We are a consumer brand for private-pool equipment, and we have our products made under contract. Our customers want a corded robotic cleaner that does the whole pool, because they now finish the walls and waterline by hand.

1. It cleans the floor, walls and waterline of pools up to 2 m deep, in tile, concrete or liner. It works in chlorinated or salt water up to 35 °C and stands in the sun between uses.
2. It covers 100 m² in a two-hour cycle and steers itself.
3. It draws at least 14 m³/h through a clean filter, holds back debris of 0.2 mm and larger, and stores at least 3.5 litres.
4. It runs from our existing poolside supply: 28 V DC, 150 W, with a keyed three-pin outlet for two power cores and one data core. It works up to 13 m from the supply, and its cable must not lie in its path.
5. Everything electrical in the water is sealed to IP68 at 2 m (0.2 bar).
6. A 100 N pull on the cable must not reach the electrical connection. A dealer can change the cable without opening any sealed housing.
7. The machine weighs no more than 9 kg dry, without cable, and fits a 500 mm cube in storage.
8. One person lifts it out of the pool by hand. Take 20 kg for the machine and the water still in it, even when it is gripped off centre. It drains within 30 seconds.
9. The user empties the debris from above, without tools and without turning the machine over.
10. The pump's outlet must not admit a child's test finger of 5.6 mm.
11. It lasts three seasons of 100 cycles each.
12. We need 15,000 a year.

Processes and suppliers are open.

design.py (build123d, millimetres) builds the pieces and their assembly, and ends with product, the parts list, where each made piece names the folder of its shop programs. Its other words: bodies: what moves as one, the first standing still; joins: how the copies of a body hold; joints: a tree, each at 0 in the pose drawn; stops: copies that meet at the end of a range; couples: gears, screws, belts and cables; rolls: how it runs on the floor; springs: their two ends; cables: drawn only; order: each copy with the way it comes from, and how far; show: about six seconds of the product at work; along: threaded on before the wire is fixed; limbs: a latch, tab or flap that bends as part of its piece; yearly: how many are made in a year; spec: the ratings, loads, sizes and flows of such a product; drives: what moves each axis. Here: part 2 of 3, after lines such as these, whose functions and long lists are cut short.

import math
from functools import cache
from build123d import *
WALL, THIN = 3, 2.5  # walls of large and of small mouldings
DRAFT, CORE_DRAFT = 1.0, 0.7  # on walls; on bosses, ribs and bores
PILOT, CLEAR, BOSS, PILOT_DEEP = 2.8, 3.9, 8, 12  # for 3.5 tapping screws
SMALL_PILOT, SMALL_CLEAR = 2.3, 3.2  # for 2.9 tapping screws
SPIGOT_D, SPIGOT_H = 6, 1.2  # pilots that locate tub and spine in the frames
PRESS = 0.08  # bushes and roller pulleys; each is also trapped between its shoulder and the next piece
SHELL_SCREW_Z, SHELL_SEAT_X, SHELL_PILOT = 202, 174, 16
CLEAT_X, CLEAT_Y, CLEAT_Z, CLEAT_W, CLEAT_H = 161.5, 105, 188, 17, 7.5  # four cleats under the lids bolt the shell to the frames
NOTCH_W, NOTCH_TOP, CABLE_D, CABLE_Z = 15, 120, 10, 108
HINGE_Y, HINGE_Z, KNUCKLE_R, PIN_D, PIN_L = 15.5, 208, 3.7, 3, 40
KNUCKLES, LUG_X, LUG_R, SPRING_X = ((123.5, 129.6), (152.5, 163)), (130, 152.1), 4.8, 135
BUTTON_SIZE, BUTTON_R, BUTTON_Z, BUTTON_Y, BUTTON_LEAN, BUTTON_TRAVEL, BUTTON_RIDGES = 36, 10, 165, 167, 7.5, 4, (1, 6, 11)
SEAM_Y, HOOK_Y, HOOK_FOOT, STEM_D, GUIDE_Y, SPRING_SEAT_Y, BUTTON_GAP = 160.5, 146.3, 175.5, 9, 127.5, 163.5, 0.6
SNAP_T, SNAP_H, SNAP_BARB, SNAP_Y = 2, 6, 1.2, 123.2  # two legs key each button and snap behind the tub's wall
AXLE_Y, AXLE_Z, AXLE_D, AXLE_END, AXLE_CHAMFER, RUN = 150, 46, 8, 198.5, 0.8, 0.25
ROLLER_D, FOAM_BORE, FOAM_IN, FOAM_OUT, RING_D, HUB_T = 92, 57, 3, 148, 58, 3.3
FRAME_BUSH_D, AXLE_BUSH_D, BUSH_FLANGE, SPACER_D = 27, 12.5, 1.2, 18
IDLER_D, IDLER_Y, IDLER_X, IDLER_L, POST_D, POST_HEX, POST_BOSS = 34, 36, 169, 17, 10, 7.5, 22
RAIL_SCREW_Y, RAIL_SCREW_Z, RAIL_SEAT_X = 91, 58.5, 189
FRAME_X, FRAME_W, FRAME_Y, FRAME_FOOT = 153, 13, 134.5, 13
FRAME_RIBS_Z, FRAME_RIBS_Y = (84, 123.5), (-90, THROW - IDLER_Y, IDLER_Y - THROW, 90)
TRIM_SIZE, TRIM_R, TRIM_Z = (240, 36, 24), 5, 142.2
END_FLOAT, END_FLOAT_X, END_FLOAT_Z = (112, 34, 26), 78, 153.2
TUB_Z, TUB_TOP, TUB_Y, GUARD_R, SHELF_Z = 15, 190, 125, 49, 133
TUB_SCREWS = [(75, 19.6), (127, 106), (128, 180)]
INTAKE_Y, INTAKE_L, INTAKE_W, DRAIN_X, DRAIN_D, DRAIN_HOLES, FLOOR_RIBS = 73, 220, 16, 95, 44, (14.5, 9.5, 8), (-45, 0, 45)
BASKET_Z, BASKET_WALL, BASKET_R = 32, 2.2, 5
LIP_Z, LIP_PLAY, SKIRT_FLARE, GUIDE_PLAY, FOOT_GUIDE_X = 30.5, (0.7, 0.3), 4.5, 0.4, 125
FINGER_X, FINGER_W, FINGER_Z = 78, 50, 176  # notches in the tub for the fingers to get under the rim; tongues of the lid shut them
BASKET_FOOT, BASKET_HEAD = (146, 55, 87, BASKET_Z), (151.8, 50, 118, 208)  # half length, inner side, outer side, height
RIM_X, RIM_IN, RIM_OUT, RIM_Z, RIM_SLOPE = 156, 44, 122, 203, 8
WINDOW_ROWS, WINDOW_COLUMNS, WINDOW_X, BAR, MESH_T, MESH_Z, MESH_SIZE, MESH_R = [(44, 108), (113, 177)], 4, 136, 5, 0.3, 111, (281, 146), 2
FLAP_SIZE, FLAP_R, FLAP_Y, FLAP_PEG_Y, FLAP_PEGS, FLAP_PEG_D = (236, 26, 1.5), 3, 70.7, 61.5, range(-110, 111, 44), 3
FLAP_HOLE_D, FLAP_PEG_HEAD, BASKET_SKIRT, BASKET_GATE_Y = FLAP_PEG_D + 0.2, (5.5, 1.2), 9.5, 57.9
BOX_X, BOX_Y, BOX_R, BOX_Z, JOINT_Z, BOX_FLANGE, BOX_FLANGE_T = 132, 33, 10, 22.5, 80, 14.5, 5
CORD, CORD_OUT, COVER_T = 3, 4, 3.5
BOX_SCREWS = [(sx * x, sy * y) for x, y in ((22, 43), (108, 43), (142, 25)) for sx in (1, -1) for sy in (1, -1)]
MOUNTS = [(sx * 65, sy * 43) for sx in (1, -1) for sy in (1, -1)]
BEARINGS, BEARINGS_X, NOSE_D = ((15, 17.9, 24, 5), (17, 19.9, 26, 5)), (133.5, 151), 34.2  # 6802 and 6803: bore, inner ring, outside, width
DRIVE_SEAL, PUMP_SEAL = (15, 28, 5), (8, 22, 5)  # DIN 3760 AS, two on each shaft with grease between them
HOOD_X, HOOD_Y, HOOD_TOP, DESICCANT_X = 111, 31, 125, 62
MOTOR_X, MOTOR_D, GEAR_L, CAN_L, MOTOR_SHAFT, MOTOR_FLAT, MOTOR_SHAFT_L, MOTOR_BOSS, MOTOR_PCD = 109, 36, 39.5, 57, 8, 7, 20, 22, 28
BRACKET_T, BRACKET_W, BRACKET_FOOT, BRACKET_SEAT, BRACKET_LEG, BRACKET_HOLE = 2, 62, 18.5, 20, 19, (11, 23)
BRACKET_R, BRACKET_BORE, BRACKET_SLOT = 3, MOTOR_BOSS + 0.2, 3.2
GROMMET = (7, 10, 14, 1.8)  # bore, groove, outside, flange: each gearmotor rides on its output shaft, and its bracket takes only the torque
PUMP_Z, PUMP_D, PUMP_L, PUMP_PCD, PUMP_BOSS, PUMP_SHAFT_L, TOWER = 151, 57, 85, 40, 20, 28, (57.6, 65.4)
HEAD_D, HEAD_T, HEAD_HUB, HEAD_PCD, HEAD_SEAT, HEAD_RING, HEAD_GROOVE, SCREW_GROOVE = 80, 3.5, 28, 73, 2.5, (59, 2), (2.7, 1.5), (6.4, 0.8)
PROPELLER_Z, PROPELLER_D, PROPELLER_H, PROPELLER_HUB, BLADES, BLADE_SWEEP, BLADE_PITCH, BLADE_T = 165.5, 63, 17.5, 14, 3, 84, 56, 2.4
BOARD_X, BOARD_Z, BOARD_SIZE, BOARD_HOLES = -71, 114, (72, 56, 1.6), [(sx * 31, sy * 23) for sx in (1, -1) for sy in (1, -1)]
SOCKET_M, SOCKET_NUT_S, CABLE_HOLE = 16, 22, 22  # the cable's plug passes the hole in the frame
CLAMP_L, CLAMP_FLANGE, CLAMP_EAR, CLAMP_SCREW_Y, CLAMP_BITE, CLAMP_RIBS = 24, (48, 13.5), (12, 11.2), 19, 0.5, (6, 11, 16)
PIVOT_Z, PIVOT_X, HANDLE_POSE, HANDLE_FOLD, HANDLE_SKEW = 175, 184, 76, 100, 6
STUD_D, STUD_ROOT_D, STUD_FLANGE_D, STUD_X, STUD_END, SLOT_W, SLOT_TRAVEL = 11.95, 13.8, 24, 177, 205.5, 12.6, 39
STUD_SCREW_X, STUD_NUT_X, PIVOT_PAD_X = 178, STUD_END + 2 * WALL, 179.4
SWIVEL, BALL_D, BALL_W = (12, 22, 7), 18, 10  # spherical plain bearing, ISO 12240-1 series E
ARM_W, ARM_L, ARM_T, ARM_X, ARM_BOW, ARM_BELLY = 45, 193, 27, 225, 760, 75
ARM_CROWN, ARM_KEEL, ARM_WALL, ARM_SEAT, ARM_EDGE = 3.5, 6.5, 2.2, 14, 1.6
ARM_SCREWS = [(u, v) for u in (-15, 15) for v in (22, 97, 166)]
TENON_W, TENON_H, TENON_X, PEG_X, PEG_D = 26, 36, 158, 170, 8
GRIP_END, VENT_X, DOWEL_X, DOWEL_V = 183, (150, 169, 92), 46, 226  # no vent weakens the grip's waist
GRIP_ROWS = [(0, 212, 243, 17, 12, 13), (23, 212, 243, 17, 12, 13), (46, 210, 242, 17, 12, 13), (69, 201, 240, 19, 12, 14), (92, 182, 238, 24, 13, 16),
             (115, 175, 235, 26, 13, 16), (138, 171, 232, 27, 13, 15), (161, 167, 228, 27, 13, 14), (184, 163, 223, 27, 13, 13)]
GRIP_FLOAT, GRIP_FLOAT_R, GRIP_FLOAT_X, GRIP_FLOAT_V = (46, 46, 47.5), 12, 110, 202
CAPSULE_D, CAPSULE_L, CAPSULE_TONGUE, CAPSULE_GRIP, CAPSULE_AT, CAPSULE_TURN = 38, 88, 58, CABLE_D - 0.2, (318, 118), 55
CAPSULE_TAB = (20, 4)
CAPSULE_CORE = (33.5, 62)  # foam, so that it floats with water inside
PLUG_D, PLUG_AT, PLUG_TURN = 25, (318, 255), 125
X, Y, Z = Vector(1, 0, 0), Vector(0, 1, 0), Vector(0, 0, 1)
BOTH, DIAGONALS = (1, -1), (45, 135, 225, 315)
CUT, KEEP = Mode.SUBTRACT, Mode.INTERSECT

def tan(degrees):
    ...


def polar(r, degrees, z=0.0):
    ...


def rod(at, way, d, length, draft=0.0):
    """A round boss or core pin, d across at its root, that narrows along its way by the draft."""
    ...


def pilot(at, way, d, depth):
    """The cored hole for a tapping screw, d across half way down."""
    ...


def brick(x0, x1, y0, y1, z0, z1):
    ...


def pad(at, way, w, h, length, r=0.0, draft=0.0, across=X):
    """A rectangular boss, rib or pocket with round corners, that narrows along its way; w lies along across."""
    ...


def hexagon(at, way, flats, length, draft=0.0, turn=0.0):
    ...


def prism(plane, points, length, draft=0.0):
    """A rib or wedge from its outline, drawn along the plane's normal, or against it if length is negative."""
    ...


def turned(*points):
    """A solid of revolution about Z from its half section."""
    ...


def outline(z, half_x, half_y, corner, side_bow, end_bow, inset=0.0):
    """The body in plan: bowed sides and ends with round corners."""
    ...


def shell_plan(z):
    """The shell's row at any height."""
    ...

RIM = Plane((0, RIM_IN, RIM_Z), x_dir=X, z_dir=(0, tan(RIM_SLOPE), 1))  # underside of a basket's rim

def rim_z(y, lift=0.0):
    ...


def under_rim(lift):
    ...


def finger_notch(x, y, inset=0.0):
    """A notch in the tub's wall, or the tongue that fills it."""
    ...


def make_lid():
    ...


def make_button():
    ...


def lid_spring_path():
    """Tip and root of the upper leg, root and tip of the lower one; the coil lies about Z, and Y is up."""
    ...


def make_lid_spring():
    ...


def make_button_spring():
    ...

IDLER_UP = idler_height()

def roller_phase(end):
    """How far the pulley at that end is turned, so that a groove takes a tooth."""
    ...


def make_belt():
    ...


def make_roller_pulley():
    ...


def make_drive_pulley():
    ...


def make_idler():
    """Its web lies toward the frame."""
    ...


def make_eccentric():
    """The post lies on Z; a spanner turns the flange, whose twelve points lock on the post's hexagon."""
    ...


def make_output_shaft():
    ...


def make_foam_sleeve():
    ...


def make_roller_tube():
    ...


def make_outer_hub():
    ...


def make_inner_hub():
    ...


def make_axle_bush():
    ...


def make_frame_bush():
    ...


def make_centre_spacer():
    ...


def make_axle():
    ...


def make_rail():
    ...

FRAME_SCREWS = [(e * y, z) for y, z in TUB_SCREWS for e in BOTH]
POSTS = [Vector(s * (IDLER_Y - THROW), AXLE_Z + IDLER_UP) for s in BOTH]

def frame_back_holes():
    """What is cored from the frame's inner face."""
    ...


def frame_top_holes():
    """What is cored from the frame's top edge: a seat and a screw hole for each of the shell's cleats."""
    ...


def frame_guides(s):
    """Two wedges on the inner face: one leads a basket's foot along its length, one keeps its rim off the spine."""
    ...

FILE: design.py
def make_side_frame():
    ring = RING_D / 2
    with BuildSketch() as plate:
        half = [(AXLE_Y - (AXLE_Z - FRAME_FOOT - ring / math.cos(math.radians(5))) / tan(5), FRAME_FOOT), tuple(Vector(AXLE_Y, AXLE_Z) + polar(ring, -85))[:2],
                (AXLE_Y, AXLE_Z + ring), (FRAME_Y, AXLE_Z + ring), (FRAME_Y, rim_z(FRAME_Y)), (RIM_IN, RIM_Z)]
        with BuildLine():
            for s in BOTH:
                points = [(s * y, z) for y, z in half]
                Polyline((0, FRAME_FOOT), *points[:2])
                ThreePointArc(points[1], (s * (AXLE_Y + ring), AXLE_Z), points[2])
                Polyline(*points[2:], (0, RIM_Z))
        make_face()
        fillet([v for v in plate.vertices() if FRAME_Y + 0.01 > abs(v.X) > 1], 5)
    with BuildSketch(Plane.XY.offset(FRAME_W)) as pocket:
        add(plate.sketch)
        offset(amount=-2.3, kind=Kind.INTERSECTION)
    with BuildPart() as frame:
        extrude(plate.sketch, amount=FRAME_W, dir=Z, taper=CORE_DRAFT)
        seats = [pad((s * CLEAT_Y, CLEAT_Z + 10, WALL), Z, CLEAT_W + 6.6, 25, FRAME_W, 0, CORE_DRAFT) for s in BOTH]
        add(extrude(pocket.sketch, amount=FRAME_W - WALL, dir=-Z, taper=CORE_DRAFT, mode=Mode.PRIVATE) - seats, mode=CUT)
        add([pad((s * CLEAT_Y, CLEAT_Z - 8.5, WALL), Z, BOSS + 0.6, 16, FRAME_W - WALL, 0, CORE_DRAFT) for s in BOTH])
        add([pad((s * CLEAT_Y, CLEAT_Z - 21.5, WALL), Z, 2, 12, 6.5, 0, CORE_DRAFT) for s in BOTH])
        add(rod((0, AXLE_Z, WALL), Z, NOSE_D + 2 * THIN, FRAME_W - WALL, CORE_DRAFT))  # pilots the motor box's nose
        add(pad((0, AXLE_Z + IDLER_UP, WALL), Z, 2 * IDLER_Y, 2.4, FRAME_W - WALL - 0.5, 0, CORE_DRAFT))
        add(rod((0, SHELL_SCREW_Z, 0), Z, BOSS, SHELL_SEAT_X - FRAME_X, CORE_DRAFT))
        low, high = TRIM_Z + TRIM_SIZE[1] / 2 + 0.5, SHELL_SCREW_Z - 2.5
        with BuildSketch(Plane.YZ):  # gusset under the boss for the shell's side screw
            Polygon((low, WALL), (high, WALL), (high, SHELL_SEAT_X - FRAME_X - 2), (low, WALL + 5), align=None)
        extrude(amount=1.2, both=True)
        add([pad((0, z, WALL), Z, 2 * FRAME_Y - 2, 2, 7, 0, CORE_DRAFT) for z in FRAME_RIBS_Z])
        add(pad((0, TRIM_Z, WALL), Z, TRIM_SIZE[0] + 3, TRIM_SIZE[1] + 3, 6.8, TRIM_R + 1.5, CORE_DRAFT))  # pocket that grips the trim float
        add(pad((0, TRIM_Z, WALL), Z, TRIM_SIZE[0] - 1, TRIM_SIZE[1] - 1, 8, TRIM_R - 0.5, -CORE_DRAFT), mode=CUT)
        add([pad((y, sum(FRAME_RIBS_Z) / 2, WALL), Z, 2, FRAME_RIBS_Z[1] - FRAME_RIBS_Z[0], 6.5, 0, CORE_DRAFT) for y in FRAME_RIBS_Y])
        for s, idler in zip(BOTH, POSTS):
            axle, rail, tip = Vector(s * AXLE_Y, AXLE_Z), Vector(s * RAIL_SCREW_Y, RAIL_SCREW_Z), IDLER_X + IDLER_L - FRAME_X
            add(rod(axle + Z * WALL, Z, FRAME_BUSH_D + 2 * THIN, FRAME_W - WALL, CORE_DRAFT))
            add([pad(axle + polar(21, a, WALL), Z, 13, 2, 7, 0, CORE_DRAFT, polar(1, a)) for a in (90 - 90 * s, 90 - 20 * s, 270 + 20 * s)])
            add([rod(idler + Z * WALL, Z, POST_BOSS, IDLER_X - FRAME_X - WALL, CORE_DRAFT), rod(idler + Z * (IDLER_X - FRAME_X), Z, POST_D, IDLER_L, CORE_DRAFT), hexagon(idler + Z * tip, Z, POST_HEX, THIN)])
            add(pad((idler.X, (FRAME_FOOT + 1 + FRAME_RIBS_Z[0]) / 2, WALL), Z, 2.4, FRAME_RIBS_Z[0] - FRAME_FOOT - 1, FRAME_W - WALL - 0.5, 0, CORE_DRAFT))  # takes the belt's pull
            add([rod(rail + Z * WALL, Z, 10, RAIL_SEAT_X - FRAME_X - WALL, CORE_DRAFT), pad(rail + Vector(0, 14, WALL), Z, 2, 22, 6.5, 0, CORE_DRAFT)])
            add([pilot(idler + Z * (tip + THIN), -Z, PILOT, PILOT_DEEP + 6), pilot(rail + Z * (RAIL_SEAT_X - FRAME_X), -Z, PILOT, PILOT_DEEP)], mode=CUT)
            add([*frame_guides(s), rod((s * CLAMP_SCREW_Y, CABLE_Z, 0), -Z, BOSS, PILOT_DEEP - 1, CORE_DRAFT)])
            add(pilot((s * CLAMP_SCREW_Y, CABLE_Z, WALL), -Z, PILOT, PILOT_DEEP), mode=CUT)
        add([*frame_back_holes(), *frame_top_holes(), rod((0, CABLE_Z, 0), Z, CABLE_HOLE, WALL)], mode=CUT)
        add([h for y, z in FRAME_SCREWS for h in (rod((y, z, 0), Z, CLEAR, WALL), rod((y, z, 0), Z, SPIGOT_D + 0.15, SPIGOT_H + 0.05))], mode=CUT)
    return frame.part


def make_cable_clamp():
    """Half of the clamp, with its seam on Z = 0 and the frame's face on X = 0; it takes the pull on the cable off the plug."""
    r, (ear_x, ear_y) = CABLE_D / 2 + 0.15, CLAMP_EAR
    with BuildPart() as clamp:
        with BuildSketch():
            Polygon((-SPIGOT_H, 0), (-SPIGOT_H, CABLE_HOLE / 2 - 0.15), (1, CABLE_HOLE / 2 - 0.15), (1, r + THIN), (CLAMP_L, r + THIN), (CLAMP_L, 0), align=None)
        revolve(axis=Axis.X, revolution_arc=180)
        add([pad((WALL / 2, 0, 0), Z, WALL, *CLAMP_FLANGE, 0, CORE_DRAFT), pad((ear_x, 0, 0), Z, 2 * ear_y + BOSS, BOSS, WALL, BOSS, DRAFT, across=Y), rod((ear_x, ear_y, 0), Z, BOSS - 0.4, PILOT_DEEP, CORE_DRAFT)])
        add([*clamp_grooves(), rod((ear_x, -ear_y, 0), Z, CLEAR, WALL), pilot((ear_x, ear_y, 0), Z, PILOT, PILOT_DEEP)], mode=CUT)
    return clamp.part


def clamp_grooves():
    """The cable's groove, with ribs that bite the jacket and a bell mouth, and those of the flange's two screws."""
    r, bite = CABLE_D / 2 + 0.15, CABLE_D / 2 - CLAMP_BITE
    ribs = [p for z in CLAMP_RIBS for p in ((r, z - 1), (bite, z - 0.4), (bite, z + 0.4), (r, z + 1))]
    bore = turned((0, -SPIGOT_H), (r, -SPIGOT_H), *ribs, (r, CLAMP_L - 5), (r + 0.4, CLAMP_L - 2), (r + 1.5, CLAMP_L), (0, CLAMP_L))
    return [bore.rotate(Axis.Y, 90), *(rod((0, s * CLAMP_SCREW_Y, 0), X, CLEAR, WALL) for s in BOTH)]


def make_trim_float():
    with BuildPart() as block:
        with BuildSketch():
            RectangleRounded(*TRIM_SIZE[:2], TRIM_R)
        extrude(amount=TRIM_SIZE[2])
    return block.part


def make_end_float():
    with BuildPart() as block:
        with BuildSketch():
            RectangleRounded(*END_FLOAT[:2], TRIM_R)
        extrude(amount=END_FLOAT[2])
    return block.part


# ---------------------------------------------------------------- tub and baskets
def tub_body(inset, half_x, top=TUB_TOP):
    """The tub's section, which wraps the rollers, drawn across."""
    r, y = GUARD_R + inset, TUB_Y - inset
    knee = (y, AXLE_Z + math.sqrt(r * r - (AXLE_Y - y) ** 2))
    with BuildPart() as body:
        with BuildSketch(Plane.YZ) as section:
            with BuildLine():
                for s in BOTH:
                    at = lambda p: (s * p[0], p[1])
                    start = (AXLE_Y + polar(r, 178).X, AXLE_Z + polar(r, 178).Y)
                    Polyline((0, TUB_Z + inset), at((start[0] - 1, TUB_Z + inset)), at(start))
                    ThreePointArc(at(start), at((AXLE_Y + polar(r, 150).X, AXLE_Z + polar(r, 150).Y)), at(knee))
                    Polyline(at(knee), at((y + (top - knee[1]) * tan(DRAFT), top)), (0, top))
            make_face()
            fillet([v for v in section.vertices() if abs(v.X) > 1 and (v.Y < TUB_Z + inset + 0.1 or abs(v.Y - knee[1]) < 0.1)], 8 - inset)
        extrude(amount=half_x, both=True)
    return body.part


def tub_end_holes(s):
    return [pilot((s * (FRAME_X + 2), e * y, z), -s * X, PILOT, PILOT_DEEP + 2) for y, z in TUB_SCREWS for e in BOTH]


def tub_under_holes():
    """Intake slots and the wells of the motor unit's posts."""
    slots = [pad((0, e * INTAKE_Y, LIP_Z), -Z, INTAKE_L, INTAKE_W, LIP_Z - TUB_Z, 4, -2) for e in BOTH]
    return slots + [rod((x, y, JOINT_Z - BOX_FLANGE_T - WALL), -Z, 7.4, 58, -CORE_DRAFT) for x, y in MOUNTS]


def snap_slots(e):
    return [pad((s * (BUTTON_SIZE / 2 - 1.2), e * (SNAP_Y - 0.5), BUTTON_Z), e * Y, SNAP_T + SNAP_BARB + 0.4, SNAP_H - 0.5, 6) for s in BOTH]


def tub_guides(e):
    """A rib that follows the middle of a basket's outer wall from the top down, and two wedges at the inner side of its foot."""
    floor, knee = TUB_Z + WALL, TUB_TOP - 12
    low, high = (basket_at(z)[2] + MESH_T + GUIDE_PLAY for z in (BASKET_Z, knee))
    rib = prism(Plane.YZ.offset(-5), [(e * y, z) for y, z in ((low - 0.4, floor - 1), (low, BASKET_Z), (high, knee), (TUB_Y, TUB_TOP - 0.5), (TUB_Y, floor - 1))], 10)
    flanks = pad((0, e * (low - 0.5), BASKET_Z), (0, e * (knee - BASKET_Z), low - high), 1.4, 400, 40, 0, -3)
    side = basket_at(BASKET_Z + 4)[1] - GUIDE_PLAY
    wedge = prism(Plane.YZ.offset(-FRAME_X), [(e * y, z) for y, z in ((side - 13, floor), (side + 0.3, floor), (side, BASKET_Z + 4), (side - 10, BASKET_Z + 26), (side - 12, BASKET_Z + 26))], 2 * FRAME_X)
    return [rib & flanks & tub_body(WALL / 2, FRAME_X), *(wedge & pad((s * FOOT_GUIDE_X, e * side, floor), Z, 2.6, 40, 50, 0, CORE_DRAFT) for s in BOTH)]


def intake_lip(e):
    with BuildPart() as lip:
        add(pad((0, e * INTAKE_Y, LIP_Z), -Z, INTAKE_L + 2 * THIN, INTAKE_W + 2 * THIN, LIP_Z - TUB_Z - WALL, 4 + THIN, -2))
        chamfer(lip.edges().group_by(Axis.Z)[-1], 1.2)
    return lip.part


def make_tub():
    floor, seat = TUB_Z + WALL, JOINT_Z - BOX_FLANGE_T
    with BuildPart() as shelves:  # close the gap to the shell above the rollers
        for s in BOTH:
            with BuildSketch(Plane.YZ):
                Polygon((s * TUB_Y, SHELF_Z), (s * 170, SHELF_Z + 0.55), (s * 170, SHELF_Z + WALL - 0.55), (s * TUB_Y, SHELF_Z + WALL), align=None)
            extrude(amount=FRAME_X, both=True)
        add(extrude(outline(*shell_plan(SHELF_Z + WALL), WALL + 1).moved(Pos(0, 0, 2)), amount=8, dir=-Z, mode=Mode.PRIVATE), mode=KEEP)
    with BuildPart() as tub:
        add([tub_body(0, FRAME_X), shelves.part])
        add([rod((0, s * (TUB_Y - 1), BUTTON_Z), s * Y, STEM_D + 5, HOOK_Y - 0.3 - TUB_Y + 1, CORE_DRAFT) for s in BOTH])  # button guides
        add([rod((0, s * GUIDE_Y, BUTTON_Z), s * Y, STEM_D - 0.55, 30, -CORE_DRAFT) for s in BOTH], mode=CUT)
        add(tub_body(WALL, FRAME_X + 1, TUB_TOP + 1), mode=CUT)
        for e in BOTH:
            add([intake_lip(e), *tub_guides(e)])
            add([*snap_slots(e), *(finger_notch(s * FINGER_X, e * TUB_Y) for s in BOTH)], mode=CUT)
        add([rod((x, y, seat), -Z, 12, seat - floor, -CORE_DRAFT) for x, y in MOUNTS])
        add([pad((x, 0, floor), Z, 2, 2 * INTAKE_Y - INTAKE_W - 3, 3.5, 0, DRAFT) for x in FLOOR_RIBS])
        for s in BOTH:
            for y, z in TUB_SCREWS:
                for e in BOTH:
                    at, wall = Vector(s * FRAME_X, e * y, z), -Y * e if y > TUB_Y else -Z
                    add([rod(at, -s * X, BOSS - 0.4, PILOT_DEEP + 2), rod(at, s * X, SPIGOT_D, SPIGOT_H, 5), pad(at - X * s * (PILOT_DEEP / 2 + 1), wall, PILOT_DEEP + 2, BOSS - 0.4, 2.5)])
            add(tub_end_holes(s), mode=CUT)
            with BuildSketch(Plane((s * DRAIN_X, 0, TUB_Z))):  # the drain flap's stem and the holes that it covers
                Circle(2.6)
                with PolarLocations(DRAIN_HOLES[0], DRAIN_HOLES[2]):
                    Circle(DRAIN_HOLES[1] / 2)
            extrude(amount=WALL, mode=CUT)
        add(tub_under_holes() + [rod((x, y, seat), -Z, CLEAR, WALL) for x, y in MOUNTS], mode=CUT)
    return tub.part


def make_drain_flap():
    """An umbrella valve: suction holds it shut, and the water's weight opens it in air."""
    with BuildPart() as flap:
        add(turned((0, -2), (4, -2), (DRAIN_D / 2, -1), (DRAIN_D / 2, 0), (2.5, 0), (2.5, WALL), (3.2, WALL), (3.2, WALL + 0.8), (1.8, WALL + 3.5), (0, WALL + 3.5)))
    return flap.part


def basket_at(z, inset=0.0):
    """Half length, inner and outer side of the basket at a height."""
    t = (z - BASKET_Z) / (BASKET_HEAD[3] - BASKET_Z)
    x, a, b = (p + t * (q - p) for p, q in zip(BASKET_FOOT[:3], BASKET_HEAD[:3]))
    return x - inset, a + inset, b - inset


@cache
def basket_body(inset):
    with BuildPart() as body:
        for z in (BASKET_Z + inset, BASKET_HEAD[3]):
            x, a, b = basket_at(z, inset)
            with BuildSketch(Plane.XY.offset(z)):
                with Locations((0, (a + b) / 2)):
                    RectangleRounded(2 * x, b - a, BASKET_R - inset)
        loft(ruled=True)
    return body.part


def basket_windows(way):
    """The windows in the wall that faces that way: four columns in the sides, one in the ends."""
    if way.Y:
        step = (2 * WINDOW_X + BAR) / WINDOW_COLUMNS
        return [brick(k * step - WINDOW_X, (k + 1) * step - BAR - WINDOW_X, INTAKE_Y, INTAKE_Y + way.Y * 100, low, high) for k in range(WINDOW_COLUMNS) for low, high in WINDOW_ROWS]
    with BuildPart() as ends:
        with BuildSketch(Plane.YZ.offset(way.X * (WINDOW_X + 4))):
            for low, high in WINDOW_ROWS:
                (_, a, b), (_, c, d) = basket_at(low, BASKET_R + 4), basket_at(high, BASKET_R + 4)
                Polygon((a, low), (b, low), (d, high), (c, high), align=None)
        extrude(amount=way.X * 70)
    return list(ends.solids())


def basket_frame():
    with BuildPart() as basket:
        add(basket_body(0))
        add(under_rim(0.5), mode=KEEP)
        span = (RIM_OUT - RIM_IN) / math.cos(math.radians(RIM_SLOPE))
        add(pad(RIM.origin + RIM.y_dir * span / 2, RIM.z_dir, 2 * RIM_X, span, THIN, 3, RIM_SLOPE + DRAFT))
        add(basket_body(BASKET_WALL), mode=CUT)
        add([w for way in (X, -X, Y, -Y) for w in basket_windows(way)], mode=CUT)
        add(pad((0, INTAKE_Y, BASKET_Z), Z, INTAKE_L, INTAKE_W, BASKET_WALL, 4), mode=CUT)
        size = [lip + 2 * (THIN + play) for lip, play in zip((INTAKE_L, INTAKE_W), LIP_PLAY)]
        foot, waist = (0, INTAKE_Y, BASKET_Z), BASKET_SKIRT - SKIRT_FLARE
        add([pad(foot, -Z, size[0] + 5.8, size[1] + 5.8, BASKET_SKIRT, 9.6, DRAFT), rod((0, BASKET_GATE_Y, BASKET_Z), -Z, 4.4, BASKET_SKIRT, DRAFT)])  # the boss takes the sprue
        add(pad(foot, -Z, *size, waist, 4 + THIN, -2), mode=CUT)
        add(pad((0, INTAKE_Y, BASKET_Z - waist), -Z, *(v + 2 * waist * tan(2) for v in size), SKIRT_FLARE, 4 + THIN + waist * tan(2), -20), mode=CUT)
    return basket.part


def flap_pegs(length):
    return [rod((x, FLAP_PEG_Y, BASKET_Z + BASKET_WALL), Z, FLAP_PEG_D, length) for x in FLAP_PEGS]


def make_basket():
    with BuildPart() as basket:
        add([basket_frame(), *flap_pegs(FLAP_SIZE[2])])
        add([rod((x, FLAP_PEG_Y, BASKET_Z + BASKET_WALL + FLAP_SIZE[2]), Z, *FLAP_PEG_HEAD) for x in FLAP_PEGS])  # staked hot over the flap
    return basket.part


def make_side_mesh():
    with BuildPart() as mesh:
        with BuildSketch():
            RectangleRounded(*MESH_SIZE, MESH_R)
        extrude(amount=MESH_T)
    return mesh.part


def end_mesh_corners():
    (_, a, b), (_, c, d) = (basket_at(MESH_Z + s * MESH_SIZE[1] / 2, BASKET_R) for s in (-1, 1))
    return [(y - INTAKE_Y, s * MESH_SIZE[1] / 2) for y, s in ((a, -1), (b, -1), (d, 1), (c, 1))]


def make_end_mesh():
    with BuildPart() as mesh:
        with BuildSketch() as panel:
            Polygon(*end_mesh_corners(), align=None)
            fillet(panel.vertices(), MESH_R)
        extrude(amount=MESH_T)
    return mesh.part


def mesh_place(way):
    """Where a panel lies on the basket's wall that faces that way."""
    (x, a, b), (x1, a1, b1) = basket_at(MESH_Z), basket_at(MESH_Z + 1)
    if way.X:
        normal = Vector(1, 0, way.X * (x - x1))
        return Plane((way.X * x - MESH_T * (way.X < 0), INTAKE_Y, MESH_Z), x_dir=Y, z_dir=normal).location
    y, lean = (b, b1 - b) if way.Y > 0 else (a, a1 - a)
    return Plane((0, y, MESH_Z), x_dir=X, z_dir=Vector(0, 1, -lean) * way.Y).location


def make_inlet_flap():
    with BuildPart() as flap:
        with BuildSketch():
            RectangleRounded(*FLAP_SIZE[:2], FLAP_R)
            with Locations(*[(x, FLAP_PEG_Y - FLAP_Y) for x in FLAP_PEGS]):
                Circle(FLAP_HOLE_D / 2, mode=CUT)
        extrude(amount=FLAP_SIZE[2])
    return flap.part


# ---------------------------------------------------------------- motor unit
def box_pad(z, way, grow, length, draft=0.0):
    """The outline of the box's mouth, grown all round."""
    return pad((0, 0, z), way, 2 * (BOX_X + grow), 2 * (BOX_Y + grow), length, BOX_R + grow, draft)


BRACKET_SCREWS = [(s * (MOTOR_X - BRACKET_HOLE[0]), e * BRACKET_HOLE[1]) for s in BOTH for e in BOTH]
SEAL_X, SEAL_SEAT, BEARING_SEATS = BEARINGS_X[1] + BEARINGS[1][3] + 0.5, DRIVE_SEAL[1] - 0.04, [bearing[2] - PRESS for bearing in BEARINGS]
BOX_END, GROMMET_Z = SEAL_X + 2 * DRIVE_SEAL[2] + 0.8, AXLE_Z + BRACKET_SEAT - GROMMET[3]
GROMMET_TOP = GROMMET_Z + 2 * GROMMET[3] + BRACKET_T - 0.3


def box_end_bores(s):
    """One stepped bore: shaft passage, the seats of the 6802 and the 6803, and that of two 15 x 28 x 5 seals."""
    at, (inner, outer), width = lambda x: (s * x, 0, AXLE_Z), BEARINGS_X, BEARINGS[0][3]
    return [rod(at(BOX_X - 2), s * X, BEARINGS[0][2] - 3, 8, -CORE_DRAFT), rod(at(inner), s * X, BEARING_SEATS[0], width), rod(at(inner + width), s * X, BEARING_SEATS[0], 0.6, -45),
            rod(at(inner + width + 0.6), s * X, BEARING_SEATS[0] + 1.2, outer - inner - width, -0.5), rod(at(outer - 0.3), s * X, BEARING_SEATS[1], SEAL_X - outer + 0.3),
            rod(at(SEAL_X), s * X, SEAL_SEAT, BOX_END - SEAL_X), rod(at(BOX_END - 0.8), s * X, SEAL_SEAT, 1, -25)]


def make_motor_box():
    floor, under = BOX_Z + WALL, JOINT_Z - BOX_FLANGE_T
    with BuildPart() as box:
        add(box_pad(JOINT_Z, -Z, WALL, JOINT_Z - BOX_Z, DRAFT))
        fillet(box.edges().group_by(Axis.Z)[0], 4.5)
        add(box_pad(JOINT_Z, -Z, BOX_FLANGE, BOX_FLANGE_T, 2))
        add([rod((s * BOX_X, 0, AXLE_Z), s * X, NOSE_D, BOX_END - BOX_X, CORE_DRAFT) for s in BOTH])
        add(box_pad(JOINT_Z, -Z, 0, JOINT_Z - floor, DRAFT), mode=CUT)
        for x, y in BRACKET_SCREWS:  # a post for each grommet, which sits on its ribs
            add([rod((x, y, GROMMET_TOP), -Z, GROMMET[0], GROMMET_TOP - floor, -CORE_DRAFT), pad((x, y, floor), Z, GROMMET[2] + 1, 2.4, GROMMET_Z - floor, 0, CORE_DRAFT),
                 pad((x, math.copysign(BOX_Y - 3.5, y), floor), Z, 2.4, 9, GROMMET_Z - floor, 0, CORE_DRAFT)])
            add([pilot((x, y, GROMMET_TOP), -Z, PILOT, PILOT_DEEP + 1), rod((x, y, BOX_Z), Z, 4.6, 31, CORE_DRAFT)], mode=CUT)
        add(box_pad(JOINT_Z, -Z, CORD_OUT + 2.05, 0.78 * CORD, 2) - box_pad(JOINT_Z, -Z, CORD_OUT - 2.05, 0.78 * CORD, -2), mode=CUT)  # groove for a 3 mm cord
        add([rod((x, y, under), -Z, BOSS, 8.5, CORE_DRAFT) for x, y in BOX_SCREWS])
        add([pilot((x, y, JOINT_Z), -Z, PILOT, 11) for x, y in BOX_SCREWS] + [rod((x, y, JOINT_Z), -Z, CLEAR, BOX_FLANGE_T, -CORE_DRAFT) for x, y in MOUNTS], mode=CUT)
        for s in BOTH:
            add(box_end_bores(s), mode=CUT)
    return box.part


def hood(grow, z, top):
    """The cover's raised part, grown from its inside."""
    lean = (z - JOINT_Z) * tan(DRAFT)
    with BuildPart() as body:
        add(pad((0, 0, z), Z, 2 * (HOOD_X + grow - lean), 2 * (HOOD_Y + grow - lean), top - z, 5 + grow, DRAFT))
        fillet(body.edges().group_by(Axis.Z)[-1], 1.5 + grow)
    return body.part


PUMP_SCREWS, HEAD_SCREWS = ([polar(pcd / 2, a) for a in DIAGONALS] for pcd in (PUMP_PCD, HEAD_PCD))
HEAD_H, HEAD_BORES = HEAD_SEAT + 2 * PUMP_SEAL[2] + 0.8, (PUMP_BOSS + 0.1, PUMP_SEAL[1] - 0.04)
SOCKET_X = HOOD_X + WALL - (CABLE_Z - JOINT_Z) * tan(DRAFT)


def socket_hole():
    return rod((HOOD_X - 2, 0, CABLE_Z), X, SOCKET_M + 0.3, 90)


def make_box_cover():
    ceiling = HOOD_TOP - WALL
    with BuildPart() as cover:
        add([box_pad(JOINT_Z, Z, BOX_FLANGE, COVER_T, 2), hood(WALL, JOINT_Z + 1, HOOD_TOP), rod((0, 0, PUMP_Z), -Z, TOWER[1], PUMP_Z - ceiling + 2, -CORE_DRAFT)])
        add(box_pad(JOINT_Z, -Z, -0.25, 2, 6) - box_pad(JOINT_Z, -Z, -1.9, 2, -DRAFT))  # pilot in the box's mouth
        for p in HEAD_SCREWS:  # their holes are blind, and lie outside the head's O-ring
            way = p.normalized()
            add([rod(p + Z * PUMP_Z, -Z, BOSS - 0.4, PUMP_Z - ceiling, -CORE_DRAFT), pad(p - way * 3 + Z * PUMP_Z, -Z, 5, 5, PUMP_Z - ceiling, 0, -CORE_DRAFT, way)])
        add([rod((x, y, JOINT_Z + COVER_T), Z, BOSS, 9.5, CORE_DRAFT) for x, y in MOUNTS])
        add([hood(0, JOINT_Z - 3, ceiling), rod((0, 0, PUMP_Z), -Z, TOWER[0], PUMP_Z - ceiling + 2, -CORE_DRAFT)], mode=CUT)  # the motor's can pilots the head in this bore
        add([h for p in HEAD_SCREWS for h in (pilot(p + Z * PUMP_Z, -Z, PILOT, PILOT_DEEP + 1.5), rod(p + Z * (ceiling - 1), Z, 4, 13.5, CORE_DRAFT))], mode=CUT)
        add([rod((BOARD_X + x, y, ceiling), -Z, 6.5, ceiling - BOARD_Z, CORE_DRAFT) for x, y in BOARD_HOLES])
        add([pilot((BOARD_X + x, y, BOARD_Z), Z, SMALL_PILOT, 8.6) for x, y in BOARD_HOLES], mode=CUT)
        add([pilot((x, y, JOINT_Z), Z, PILOT, 10.5) for x, y in MOUNTS] + [rod((x, y, JOINT_Z), Z, CLEAR, COVER_T, -CORE_DRAFT) for x, y in BOX_SCREWS], mode=CUT)
        add(socket_hole(), mode=CUT)
    return cover.part


def make_pump_head():
    """The motor's face lies on Z = 0. One bore holds the motor's pilot and two 8 x 22 x 5 seals."""
    r, hub, (pilot_r, seat_r), edge = HEAD_D / 2, HEAD_HUB / 2, (d / 2 for d in HEAD_BORES), 0.4
    with BuildPart() as head:
        add(turned((pilot_r + edge, 0), (r - edge, 0), (r, edge), (r, HEAD_T - edge), (r - edge, HEAD_T), (hub + 1, HEAD_T), (hub, HEAD_T + 1), (hub, HEAD_H - edge), (hub - edge, HEAD_H),
                   (seat_r + edge, HEAD_H), (seat_r, HEAD_H - 2 * edge), (seat_r, HEAD_SEAT), (pilot_r, HEAD_SEAT), (pilot_r, edge)))
        with BuildSketch():
            Circle(HEAD_RING[0] / 2 + HEAD_GROOVE[0])
            Circle(HEAD_RING[0] / 2, mode=CUT)
        extrude(amount=HEAD_GROOVE[1], mode=CUT)
        add([rod(p, Z, CLEAR, HEAD_T) for p in HEAD_SCREWS], mode=CUT)
        add([h for p in PUMP_SCREWS for h in (rod(p, Z, 4.3, HEAD_T), rod(p + Z * HEAD_T, -Z, *SCREW_GROOVE))], mode=CUT)  # screws, each with an O-ring
    return head.part


def make_motor_bracket():
    """The gearmotor's face lies on Z = 0; Y is up."""
    with BuildPart() as bracket:
        with BuildSketch(Plane.YZ) as section:
            top = BRACKET_SEAT + BRACKET_T
            Polygon((-BRACKET_FOOT, 0), (BRACKET_SEAT, 0), (BRACKET_SEAT, -BRACKET_LEG), (top, -BRACKET_LEG), (top, BRACKET_T), (-BRACKET_FOOT, BRACKET_T), align=None)
            fillet(section.vertices().sort_by_distance((top, BRACKET_T))[0], 2 * BRACKET_T)
            fillet(section.vertices().sort_by_distance((BRACKET_SEAT, 0))[0], BRACKET_T)
        extrude(amount=BRACKET_W / 2, both=True)
        fillet(bracket.edges().group_by(Axis.Y)[0].filter_by(Axis.Z) + bracket.edges().group_by(Axis.Z)[0].filter_by(Axis.Y), BRACKET_R)
        with BuildSketch():
            Circle(BRACKET_BORE / 2)
            for angle in DIAGONALS[:2]:  # the screws' holes open into the bore, as no punch leaves so thin a web
                SlotCenterToCenter(MOTOR_PCD, BRACKET_SLOT, rotation=angle)
        extrude(amount=BRACKET_T, mode=CUT)
        add([rod((s * BRACKET_HOLE[1], BRACKET_SEAT, -BRACKET_HOLE[0]), Y, GROMMET[1], BRACKET_T) for s in BOTH], mode=CUT)
    return bracket.part


def blade_sweep(inner, outer, low, high, start=0.0, stop=BLADE_SWEEP):
    """A left-handed helical band between two radii, from low to high about the blade's middle: turned anticlockwise, seen from above, it lifts the water."""
    sections = []
    for k in range(7):
        a = start + (stop - start) * k / 6
        z = PROPELLER_H / 2 - (a - BLADE_SWEEP / 2) * BLADE_PITCH / 360
        sections.append(Wire.make_polygon([polar(inner, a, z + low), polar(outer, a, z + low), polar(outer, a, z + high), polar(inner, a, z + high)]))
    return Solid.make_loft(sections)


def make_propeller():
    with BuildPart() as blade:
        add(blade_sweep(PROPELLER_HUB / 2 - 1.5, PROPELLER_D / 2, -BLADE_T / 2, BLADE_T / 2))
        add(blade_sweep(PROPELLER_HUB / 2 - 1.5, PROPELLER_HUB, -PROPELLER_H, 0) & rod((0, 0, 0), Z, PROPELLER_HUB + 0.4, PROPELLER_H, -CORE_DRAFT))  # under a blade the hub's draft runs downward
    with BuildPart() as propeller:
        add(rod((0, 0, 0), Z, PROPELLER_HUB, PROPELLER_H, CORE_DRAFT))
        with PolarLocations(0, BLADES):
            add(blade.part)
        deep = PUMP_Z + PUMP_SHAFT_L - PROPELLER_Z
        slack = deep * tan(CORE_DRAFT) + 0.02
        add(rod((0, 0, 0), Z, MOTOR_SHAFT + 2 * slack, deep, CORE_DRAFT) - pad((MOTOR_FLAT + slack, 0, 0), Z, MOTOR_SHAFT, 20, deep, 0, -CORE_DRAFT), mode=CUT)
        add(rod((0, 0, deep), Z, 4.3, PROPELLER_H - deep), mode=CUT)
    return propeller.part


def make_board():
    with BuildPart() as board:
        with BuildSketch():
            Rectangle(*BOARD_SIZE[:2])
            with Locations(*BOARD_HOLES):
                Circle(SMALL_CLEAR / 2, mode=CUT)
        extrude(amount=BOARD_SIZE[2])
    return board.part

# ---------------------------------------------------------------- handle; Y runs along the arm, Z outward from its belly
def arm_z(u, v):
    """Height of the arm's outer face."""
    return math.sqrt((ARM_BOW - ARM_CROWN * (2 * u / ARM_W) ** 2) ** 2 - (v - ARM_BELLY) ** 2) - ARM_BOW


def arm_bow(top, low, keel):
    """A bowed bar from depth top to depth low under the arm's outer face; its underside rises by keel at the edges."""
    half = ARM_W / 2 + 30
    rise, axis = (2 * half / ARM_W) ** 2, Axis((0, ARM_BELLY, -ARM_BOW), X)
    if keel > 0:
        half = ARM_W / 2 + 2
        rise = (2 * half / ARM_W) ** 2
    with BuildPart() as bar:
        with BuildSketch(Plane.XZ.offset(-ARM_BELLY)):
            with BuildLine():
                over = Bezier((-half, -top - ARM_CROWN * rise), (0, -top + ARM_CROWN * rise), (half, -top - ARM_CROWN * rise))
                under = Bezier((half, keel * rise - low), (0, -keel * rise - low), (-half, keel * rise - low))
                Line(over @ 1, under @ 0)
                Line(under @ 1, over @ 0)
            make_face()
        revolve(axis=axis, revolution_arc=36)
    return bar.part.rotate(axis, -18)


def arm_prism(inset, draft=DRAFT):
    """The arm's outline; it narrows toward the body."""
    grow = 24 * tan(draft) - 2 * inset
    return pad((0, ARM_L / 2, 5), -Z, ARM_L + ARM_W + grow, ARM_W + grow, 55, ARM_W, draft, across=Y)


def tenon(inset):
    return pad((0, ARM_L, -22), -Z, TENON_W - 2 * inset, TENON_H - 2 * inset, ARM_X - 22 - TENON_X - inset, 7 - inset, CORE_DRAFT)


def arm_peg_hole(s):
    return rod((s * (TENON_W / 2 - 4), ARM_L, PEG_X - ARM_X), s * X, PEG_D, 60)


def arm_wells():
    """Wells for the cover's screws, and the socket for the stud, with its flat."""
    end = STUD_END - ARM_X
    socket = rod((0, 0, end), -Z, stud_d(STUD_END) + 0.08, 20, -CORE_DRAFT) - pad((0, 10 + 4.55, end), -Z, 20, 20, 20, 0, CORE_DRAFT)
    return [socket] + [rod((u, v, arm_z(u, v) - ARM_SEAT), -Z, 4.8, 20, -CORE_DRAFT) for u, v in ARM_SCREWS]


def stud_d(x):
    return STUD_D - 2 * (x - STUD_X) * tan(CORE_DRAFT)


def make_arm():
    end = STUD_END - ARM_X
    bosses = [rod((0, 0, end + WALL), -Z, 16, 24, -CORE_DRAFT)] + [rod((u, v, arm_z(u, v) - ARM_SEAT + 2), -Z, 8, 22, -CORE_DRAFT) for u, v in ARM_SCREWS]
    room = (arm_bow(-6, ARM_T - THIN, ARM_KEEL) & arm_prism(ARM_WALL)) - bosses
    with BuildPart() as arm:
        add(arm_bow(0, ARM_T, ARM_KEEL))
        add(arm_prism(0), mode=KEEP)
        fillet(arm.faces().sort_by(Axis.Z)[-1].edges() + arm.faces().sort_by(SortBy.AREA)[-1].edges(), ARM_EDGE)
        add([tenon(0), rod((0, 0, PIVOT_X + BALL_W / 2 + RUN - ARM_X), Z, 15, 7, -CORE_DRAFT)])
        add([room, tenon(ARM_WALL)], mode=CUT)
        add(arm_wells() + [rod((0, 0, end), Z, 5.4, WALL)] + [rod((u, v, arm_z(u, v) - ARM_SEAT), Z, 2.5, 2) for u, v in ARM_SCREWS], mode=CUT)
        add([arm_peg_hole(s) for s in BOTH], mode=CUT)
    return arm.part


def make_arm_cover():
    seat = STUD_NUT_X - ARM_X
    with BuildPart() as cover:
        add(arm_bow(0, THIN, -ARM_CROWN))
        add(arm_prism(ARM_WALL + 0.25), mode=KEEP)
        add(rod((0, 0, arm_z(0, 0) - 1.9), -Z, 14.5, arm_z(0, 0) - 1.9 - seat + WALL, CORE_DRAFT))
        add([rod((u, v, arm_z(u, v) - 1.4), -Z, 5, ARM_SEAT - 3.4, CORE_DRAFT) for u, v in ARM_SCREWS])
        add([pilot((u, v, arm_z(u, v) - ARM_SEAT + 2), Z, 1.7, 9) for u, v in ARM_SCREWS], mode=CUT)
        add([hexagon((0, 0, seat + 6), Z, 9.2, -seat, -CORE_DRAFT), hexagon((0, 0, seat), Z, 8.15, 6, -CORE_DRAFT)], mode=CUT)  # well for an M5 nut
        add([rod((0, 0, seat), -Z, 5.4, WALL), rod((0, ARM_L + 13, 0), -Z, 3, 20)], mode=CUT)  # screw hole, air vent
    return cover.part


@cache
def grip_body(inset, floor=0.0):
    """Half of the grip, with its seam on Z = 0."""
    rows = [(-x, *rest) for x, *rest in GRIP_ROWS[:0:-1]] + GRIP_ROWS
    with BuildPart() as body:
        for k, (x, low, high, thick, low_r, high_r) in enumerate(rows):
            before, after = rows[max(k - 1, 0)], rows[min(k + 1, len(rows) - 1)]
            low += inset * math.hypot(1, (after[1] - before[1]) / (after[0] - before[0]))
            high, thick, lean = high - inset, thick - inset, tan(2.5)
            with BuildSketch(Plane.YZ.offset(x)) as section:
                Polygon((low + floor * lean, floor), (high - floor * lean, floor), (high - thick * lean, thick), (low + thick * lean, thick), align=None)
                fillet(section.vertices().group_by(Axis.Y)[-1].sort_by(Axis.X)[0], low_r - inset)
                fillet(section.vertices().group_by(Axis.Y)[-1].sort_by(Axis.X)[-1], high_r - inset)
        loft()
        add(pad((0, 200, -2), Z, 2 * (GRIP_END - inset), 140, 40, 0, 2), mode=KEEP)
    return body.part


def grip_notches():
    """Openings in the seam: for the arms' tenons, and the vents that let the air out."""
    notches = []
    for s in BOTH:
        with BuildPart() as notch:
            with BuildSketch(Plane.YZ.offset(s * (TENON_X - 0.1))) as section:
                half, deep = TENON_H / 2 - 0.15, TENON_W / 2 - 0.15
                Polygon((ARM_L - half - 0.25, -1), (ARM_L + half + 0.25, -1), (ARM_L + half, deep), (ARM_L - half, deep), align=None)
                fillet(section.vertices().group_by(Axis.Y)[-1], 6.5)
            extrude(amount=s * 70)
        notches += [notch.part, rod((s * VENT_X[0], 226, 0), Y, THIN, 62), rod((s * VENT_X[1], 170, 0), -Y, THIN, 50), rod((s * VENT_X[2], 170, 0), Y, THIN, 115)]
    return notches


def make_grip_half():
    with BuildPart() as inside:
        for s in BOTH:
            add([pad((s * (TENON_X + 2), 200, 30), -Z, 2.4, 100, 30, 0, CORE_DRAFT), pad((s * (GRIP_FLOAT_X - 1), 200, 30), -Z, 2, 100, 18, 0, CORE_DRAFT)])
        add(rod((-DOWEL_X, DOWEL_V, 0), Z, 6, 30, -CORE_DRAFT))
    with BuildPart() as grip:
        add(grip_body(0))
        fillet([e for e in grip.edges() if min(abs((e @ t).X) for t in (0, 0.5, 1)) > GRIP_END - 2 and (e @ 0.5).Z > 0.5], 2)
        add(grip_body(THIN, -1) - inside.part, mode=CUT)
        add(grip_notches(), mode=CUT)
        for s in BOTH:  # pegs in the tenons
            add(pilot((s * PEG_X, ARM_L, GRIP_ROWS[-1][3] - 1), -Z, PEG_D + 0.12, GRIP_ROWS[-1][3] + 3.4 - TENON_W / 2).rotate(Axis((s * PEG_X, ARM_L, 0), Z), 45))
            add(rod((s * PEG_X, ARM_L, TENON_W / 2 - 4.4), Z, 4.2, 15, CORE_DRAFT), mode=CUT)
        add(rod((DOWEL_X, DOWEL_V, -3), Z, 2.9, 19, -CORE_DRAFT))  # a dowel and its hole locate the halves
        add(rod((-DOWEL_X, DOWEL_V, 0), Z, 3.1, 14, CORE_DRAFT), mode=CUT)
    return grip.part


def make_grip_float():
    with BuildPart() as block:
        with BuildSketch():
            RectangleRounded(*GRIP_FLOAT[:2], GRIP_FLOAT_R)
        extrude(amount=GRIP_FLOAT[2])
    return block.part


def make_handle_stud():
    """Its flange's outer face lies on Z = 0."""
    length = STUD_END - STUD_X
    with BuildPart() as stud:
        add([rod((0, 0, 0), Z, STUD_D, length, CORE_DRAFT), rod((0, 0, 0), -Z, STUD_FLANGE_D, THIN)])
        chamfer(stud.edges().group_by(Axis.Z)[-1], 0.5)
        add(rod((0, 0, 0), Z, STUD_ROOT_D, PIVOT_X - BALL_W / 2 - RUN - STUD_X, CORE_DRAFT))  # shoulder for the swivel's ball
        add(pad((0, 10 + 4.5, length), -Z, 20, 20, STUD_END - PIVOT_X - BALL_W / 2, 0, CORE_DRAFT), mode=CUT)
        add([rod((0, 0, length / 2), way, 5.3, 35, -CORE_DRAFT) for way in (Z, -Z)], mode=CUT)
        add(rod((0, 0, STUD_SCREW_X - STUD_X), -Z, 9.8, 5, -CORE_DRAFT), mode=CUT)  # for an M5 button head
    return stud.part


def capsule_body(inset):
    with BuildPart() as body:
        with BuildSketch(Plane.XY) as section:
            Rectangle(CAPSULE_L - 2 * inset, CAPSULE_D / 2 - inset, align=(Align.CENTER, Align.MIN))
            fillet(section.vertices().group_by(Axis.Y)[-1], 13 - inset)
        revolve(axis=Axis.X, revolution_arc=180)
    return body.part


def capsule_notch():
    return pad((0, -CAPSULE_D / 2, 0), Z, CAPSULE_TAB[0] + 0.6, 8, CAPSULE_TAB[1] + 0.2, 0, DRAFT)


def make_capsule_half():
    bore = CAPSULE_D / 2 - THIN
    with BuildPart() as half:
        add(capsule_body(0))
        add([capsule_body(THIN), rod((-CAPSULE_L, 0, 0), X, CAPSULE_GRIP, 2 * CAPSULE_L)], mode=CUT)
        add(pad((0, bore + 0.6, 0), -Z, CAPSULE_TONGUE, 1.2, 1.6, 0, DRAFT))  # a tongue on one side meets the step on the other
        add(pad((0, bore + THIN, 0), -Z, CAPSULE_TAB[0], 2 * THIN, CAPSULE_TAB[1], 0, DRAFT) & rod((-CAPSULE_L / 2, 0, 0), X, CAPSULE_D, CAPSULE_L))  # and a tab its notch
        add([pad((0, -bore, 0), Z, CAPSULE_TONGUE + 0.2, 2.4, 1.7, 0, DRAFT), capsule_notch()], mode=CUT)
    return half.part


def make_capsule_core():
    with BuildPart() as core:
        with BuildSketch():
            Circle(CAPSULE_CORE[0] / 2)
            Circle(CABLE_D / 2, mode=CUT)
        extrude(amount=CAPSULE_CORE[1])
    return core.part


# ---------------------------------------------------------------- bought parts
def pan_screw(d, length, head, height, tip):
    """A pan head with a cross recess; tip is the length of its point."""
    r, end = d / 2, 0.1 * d if tip > 1 else 0.38 * d
    with BuildPart() as screw:
        add(turned((0, -length), (end, -length), (r, tip - length), (r, 0), (head / 2, 0), (head / 2, 0.55 * height), (0.32 * head, height), (0, height)))
        add([pad((0, 0, height), -Z, 0.5 * head, 0.13 * head, 0.55 * height, across=way) for way in (X, Y)], mode=CUT)
    return screw.part


def tapping_screw(d, length):
    return pan_screw(d, length, 1.9 * d, 0.83 * d, 0.8 * d)


def make_set_screw():
    """ISO 4026 M4 x 5."""
    with BuildPart() as screw:
        add(turned((0, 0), (0, -5), (1.5, -5), (2, -4.5), (2, 0)))
        add(hexagon((0, 0, 0), -Z, 2, 2), mode=CUT)
    return screw.part


def make_stud_screw():
    """ISO 7380 M5 x 40."""
    with BuildPart() as screw:
        add(turned((0, -40), (1.9, -40), (2.5, -39.4), (2.5, 0), (4.75, 0), (4.75, 0.4), (4.3, 1.1), (1.9, 2.75), (0, 2.75)))
        add(hexagon((0, 0, 2.75), -Z, 3, 2), mode=CUT)
    return screw.part


def make_lock_nut():
    """ISO 7040 M5."""
    with BuildPart() as part:
        add([nut(5, 8, 4.7), turned((2.5, 4.7), (3.75, 4.7), (3.2, 6.2), (2.5, 6.2))])
    return part.part


def ring(bore, outside, height):
    with BuildPart() as part:
        with BuildSketch():
            Circle(outside / 2)
            Circle(bore / 2, mode=CUT)
        extrude(amount=height)
    return part.part


def nut(d, flats, height):
    with BuildPart() as part:
        add(hexagon((0, 0, 0), Z, flats, height))
        add(rod((0, 0, 0), Z, d, height), mode=CUT)
    return part.part


def lip_seal(d, outside, w):
    """With a dust lip; the spring side, at +Z, faces the water."""
    r, h = d / 2, (outside - d) / 2
    case = [(0.93, 0), (1, 0.1), (1, 0.9), (0.93, 1), (0.76, 1), (0.72, 0.95), (0.72, 0.28)]
    lip = [(0.3, 0.28), (0.25, 0.42), (0.3, 0.56), (0.4, 0.62), (0.4, 0.74), (0.3, 0.8), (0.3, 0.95), (0.23, 0.95), (0, 0.72), (0.205, 0.28), (0.21, 0.2), (0, 0.1), (0, 0.04), (0.22, 0)]
    return turned(*[(r + a * h, b * w) for a, b in case], *[(r + a * w, b * w) for a, b in lip])


def make_box_seal():
    with BuildPart() as seal:
        with BuildSketch(mode=Mode.PRIVATE) as path:
            RectangleRounded(2 * (BOX_X + CORD_OUT), 2 * (BOX_Y + CORD_OUT), BOX_R + CORD_OUT)
        wire = path.sketch.wire()
        with BuildSketch(Plane(wire @ 0, z_dir=wire % 0)):
            Circle(CORD / 2)
        sweep(path=wire)
    return seal.part


def o_ring(bore, cord):
    with BuildPart() as seal:
        Torus((bore + cord) / 2, cord / 2)
    return seal.part


def make_grommet():
    bore, groove, outside, flange = GROMMET
    with BuildPart() as grommet:
        add(ring(bore, outside, 2 * flange + BRACKET_T))
        fillet(grommet.edges().sort_by(SortBy.LENGTH)[-2:], 0.8)
        add(Pos(0, 0, flange) * ring(groove, outside, BRACKET_T), mode=CUT)
    return grommet.part


def make_gearbox():
    with BuildPart() as box:
        add([rod((0, 0, 0), -Z, MOTOR_D, GEAR_L), rod((0, 0, 0), Z, MOTOR_BOSS, 2.5)])
        add([rod(polar(MOTOR_PCD / 2, a), -Z, 3, 7) for a in DIAGONALS] + [rod((0, 0, -7), Z, MOTOR_SHAFT + 0.2, 12)], mode=CUT)
    return box.part


def make_gearmotor_can():
    end = -GEAR_L - CAN_L
    with BuildPart() as can:
        add(rod((0, 0, -GEAR_L), -Z, MOTOR_D - 0.2, CAN_L))
        fillet(can.edges().group_by(Axis.Z)[0], 1)
        add([rod((0, 0, end), -Z, 11.5, 2)] + [pad((s * 12, 0, end), -Z, 0.5, 3.2, 6) for s in BOTH])  # rear bearing, terminals
    return can.part


def motor_shaft(back, length, flat):
    with BuildPart() as shaft:
        add(rod((0, 0, -back), Z, MOTOR_SHAFT, back + length))
        chamfer(shaft.edges().group_by(Axis.Z)[-1], 0.4)
        add(brick(MOTOR_FLAT - MOTOR_SHAFT / 2, 8, -8, 8, length - flat, length), mode=CUT)
    return shaft.part


def make_pump_motor():
    with BuildPart() as motor:
        add(rod((0, 0, 0), -Z, PUMP_D, PUMP_L))
        chamfer(motor.edges(), 1)
        add([rod((0, 0, 0), Z, PUMP_BOSS, 2)] + [pad((0, s * 20, -PUMP_L), -Z, 4.8, 0.8, 6) for s in BOTH])
        add([rod((p.X, p.Y, 0), -Z, 4, 8) for p in PUMP_SCREWS] + [rod((0, 0, 2), -Z, MOTOR_SHAFT + 0.1, PUMP_L - 4)], mode=CUT)
    return motor.part


def make_pump_shaft():
    with BuildPart() as shaft:
        add(motor_shaft(PUMP_L - 6.1, PUMP_SHAFT_L, PUMP_Z + PUMP_SHAFT_L - PROPELLER_Z + 0.2))
        add(rod((0, 0, PUMP_SHAFT_L), -Z, 4, 10), mode=CUT)
    return shaft.part


def make_cable_socket():
    """M16 x 1.5 behind its sealing flange, M16 x 1 in front for the plug's nut; the panel's face is Z = 0."""
    with BuildPart() as socket:
        add([rod((0, 0, -8), Z, SOCKET_M, 20), rod((0, 0, 0), Z, 20, 3)])
        add([rod((0, 0, -8), Z, 10.8, 5), rod((0, 0, 4), Z, 11, 8) - brick(-1, 1, 4.5, 6, 4, 12)], mode=CUT)
    return socket.part


def make_cable_plug():
    """It is moulded on the cable, and lies as its socket does."""
    with BuildPart() as plug:
        add(turned((0, 4.2), (5.4, 4.2), (5.4, 12), (SOCKET_M / 2, 12), (SOCKET_M / 2, 4), (9.5, 4), (9.5, 17), (7.5, 18), (7.5, 27), (6.3, 35), (0, 35)))
        add([rod((0, 0, 20), Z, CABLE_D + 0.1, 15), brick(-1.1, 1.1, 4.4, 6, 4, 12)], mode=CUT)
    return plug.part


def make_hinge_pin():
    r = PIN_D / 2
    return turned((0, -1), (2.5, -1), (2.5, 0), (r, 0), (r, PIN_L - 1), (r - 0.4, PIN_L), (0, PIN_L))


def make_supply_plug():
    """It goes into the poolside unit; the cable enters at Z = 0."""
    r = PLUG_D / 2
    with BuildPart() as plug:
        add(turned((0, 0), (6, 0), (9, 4), (9, 15), (10, 16), (10, 37), (r, 37), (r, 50), (8, 50), (8, 57), (0, 57)))
        add([rod((0, 0, 0), Z, CABLE_D + 0.1, 24), rod((0, 0, 57), -Z, 13, 10), brick(-1, 1, 6, 9, 51, 57)], mode=CUT)
        add([rod(polar(3.5, angle, 47), Z, 1.6, 8) for angle in (30, 150, 270)])
    return plug.part


def make_swivel_ball():
    with BuildPart() as ball:
        Sphere(BALL_D / 2)
        Box(30, 30, BALL_W, mode=KEEP)
        Cylinder(SWIVEL[0] / 2, BALL_W, mode=CUT)
    return ball.part


def make_swivel_ring():
    with BuildPart() as race:
        Cylinder(SWIVEL[1] / 2, SWIVEL[2])
        chamfer(race.edges().filter_by(GeomType.CIRCLE), 0.5)
        Sphere(BALL_D / 2 + 0.06, mode=CUT)
    return race.part


def make_hole_plug():
    r = CABLE_HOLE / 2
    return turned((0, 1.5), (r + 1, 1.5), (r + 2.25, 0.7), (r + 2.25, 0), (r, 0), (r, -WALL), (r + 0.5, -WALL), (r - 0.7, -WALL - 3), (r - 1.6, -WALL - 3), (r - 1.2, 0), (0, 0))


def make_desiccant():
    with BuildPart() as bag:
        add(pad((0, 0, 0), -Z, 45, 35, 8, 4))
        fillet(bag.edges().group_by(Axis.Z)[0], 3)
    return bag.part


# ---------------------------------------------------------------- places
def across(x, y=0.0, z=AXLE_Z, turn=0.0):
    """The place of a piece whose Z points to +X."""
    return Pos(x, y, z) * Plane.YZ.location * Rot(0, 0, turn)


def on_rollers(x):
    """Left rear, left front, right front, right rear."""
    return [s * across(x, e * AXLE_Y, turn=roller_phase(e)) for s in SIDES for e in BOTH]


def on_idlers(x):
    return [s * across(x, e * IDLER_Y, AXLE_Z + IDLER_UP) for s in SIDES for e in BOTH]


def on_posts(x):
    """With X pointing away from the drive pulley."""
    return [s * across(x, post.X, post.Y, turn) for s in SIDES for post, turn in zip(POSTS, (0, 180))]


def on_drives(x, turn=0.0):
    return [s * across(x, turn=turn) for s in SIDES]


def on_arms(x):
    return [HANDLE * s * across(x, 0, 0) for s in SIDES]


SIDES = ENDS = [Rot(0, 0, 0), Rot(0, 0, 180)]  # left and right; rear and front
FLIP = Rot(180, 0, 0)
HANDLE = Pos(0, 0, PIVOT_Z) * Rot(-HANDLE_POSE, 0, 0)
BOARD = Pos(BOARD_X, 0, BOARD_Z) * FLIP
BOX_SOCKET = Pos(SOCKET_X, 0, CABLE_Z) * Rot(0, -DRAFT, 0) * across(0, 0, 0)
CLAMPS = [Pos(FRAME_X + WALL, 0, CABLE_Z) * turn for turn in (Rot(), FLIP)]
HEAD = Pos(0, 0, PUMP_Z)
CAPSULE = Pos(*CAPSULE_AT, CAPSULE_D / 2) * Rot(0, 0, CAPSULE_TURN)
SUPPLY_PLUG = Pos(*PLUG_AT, PLUG_D / 2) * Rot(0, 0, PLUG_TURN) * across(0, 0, 0)
TUB_KNEE = AXLE_Z + math.sqrt(GUARD_R ** 2 - (AXLE_Y - TUB_Y) ** 2)
TUB_WALL = Plane((0, TUB_Y + (END_FLOAT_Z - TUB_KNEE) * tan(DRAFT), END_FLOAT_Z), x_dir=X, z_dir=(0, 1, -tan(DRAFT))).location
LID_SPRINGS = [e * across(x, HINGE_Y, HINGE_Z) for e in ENDS for x in (SPRING_X, -SPRING_X - lid_spring_path()[2].Z)]

if __name__ == "__main__":
    lid, button, rail, frame, basket = make_lid(), make_button(), make_rail(), make_side_frame(), make_basket()
    arm, arm_cover, grip, grip_float, stud = make_arm(), make_arm_cover(), make_grip_half(), make_grip_float(), make_handle_stud()
    sleeve, tube, outer_hub, inner_hub, axle = make_foam_sleeve(), make_roller_tube(), make_outer_hub(), make_inner_hub(), make_axle()
    axle_bush, frame_bush, spacer = make_axle_bush(), make_frame_bush(), make_centre_spacer()
    belt, roller_pulley, drive_pulley, idler, shaft = make_belt(), make_roller_pulley(), make_drive_pulley(), make_idler(), make_output_shaft()
    side_mesh, end_mesh, inlet_flap, drain_flap, trim = make_side_mesh(), make_end_mesh(), make_inlet_flap(), make_drain_flap(), make_trim_float()
    bracket, gearbox, can, gear_shaft = make_motor_bracket(), make_gearbox(), make_gearmotor_can(), motor_shaft(7, MOTOR_SHAFT_L, 15)
    lid_spring, button_spring, capsule = make_lid_spring(), make_button_spring(), make_capsule_half()
    screw, long_screw, small_screw, arm_screw = tapping_screw(3.5, 13), tapping_screw(3.5, 16), tapping_screw(2.9, 9.5), tapping_screw(2.2, 9.5)
    m3, m4, m5, set_screw = pan_screw(3, 6, 5.6, 2.4, 0.36), pan_screw(4, 10, 8, 3.1, 0.48), make_stud_screw(), make_set_screw()
    washer, wide_washer, m5_nut, pin, screw_seal = ring(4.3, 12, 1), ring(4.3, 16, 1.2), make_lock_nut(), make_hinge_pin(), o_ring(4, 1)
    (small_inner, small_outer), (inner_ring, outer_ring) = [(ring(bore, race, w), ring(race + 0.3, outside, w)) for bore, race, outside, w in BEARINGS]
    drive_seal, pump_seal, grommet, eccentric, clamp = lip_seal(*DRIVE_SEAL), lip_seal(*PUMP_SEAL), make_grommet(), make_eccentric(), make_cable_clamp()
    end_float, shell_screw = make_end_float(), tapping_screw(3.5, 38)
    assembly = Compound(children=[
        Pos() * make_tub(),  # Tub-1
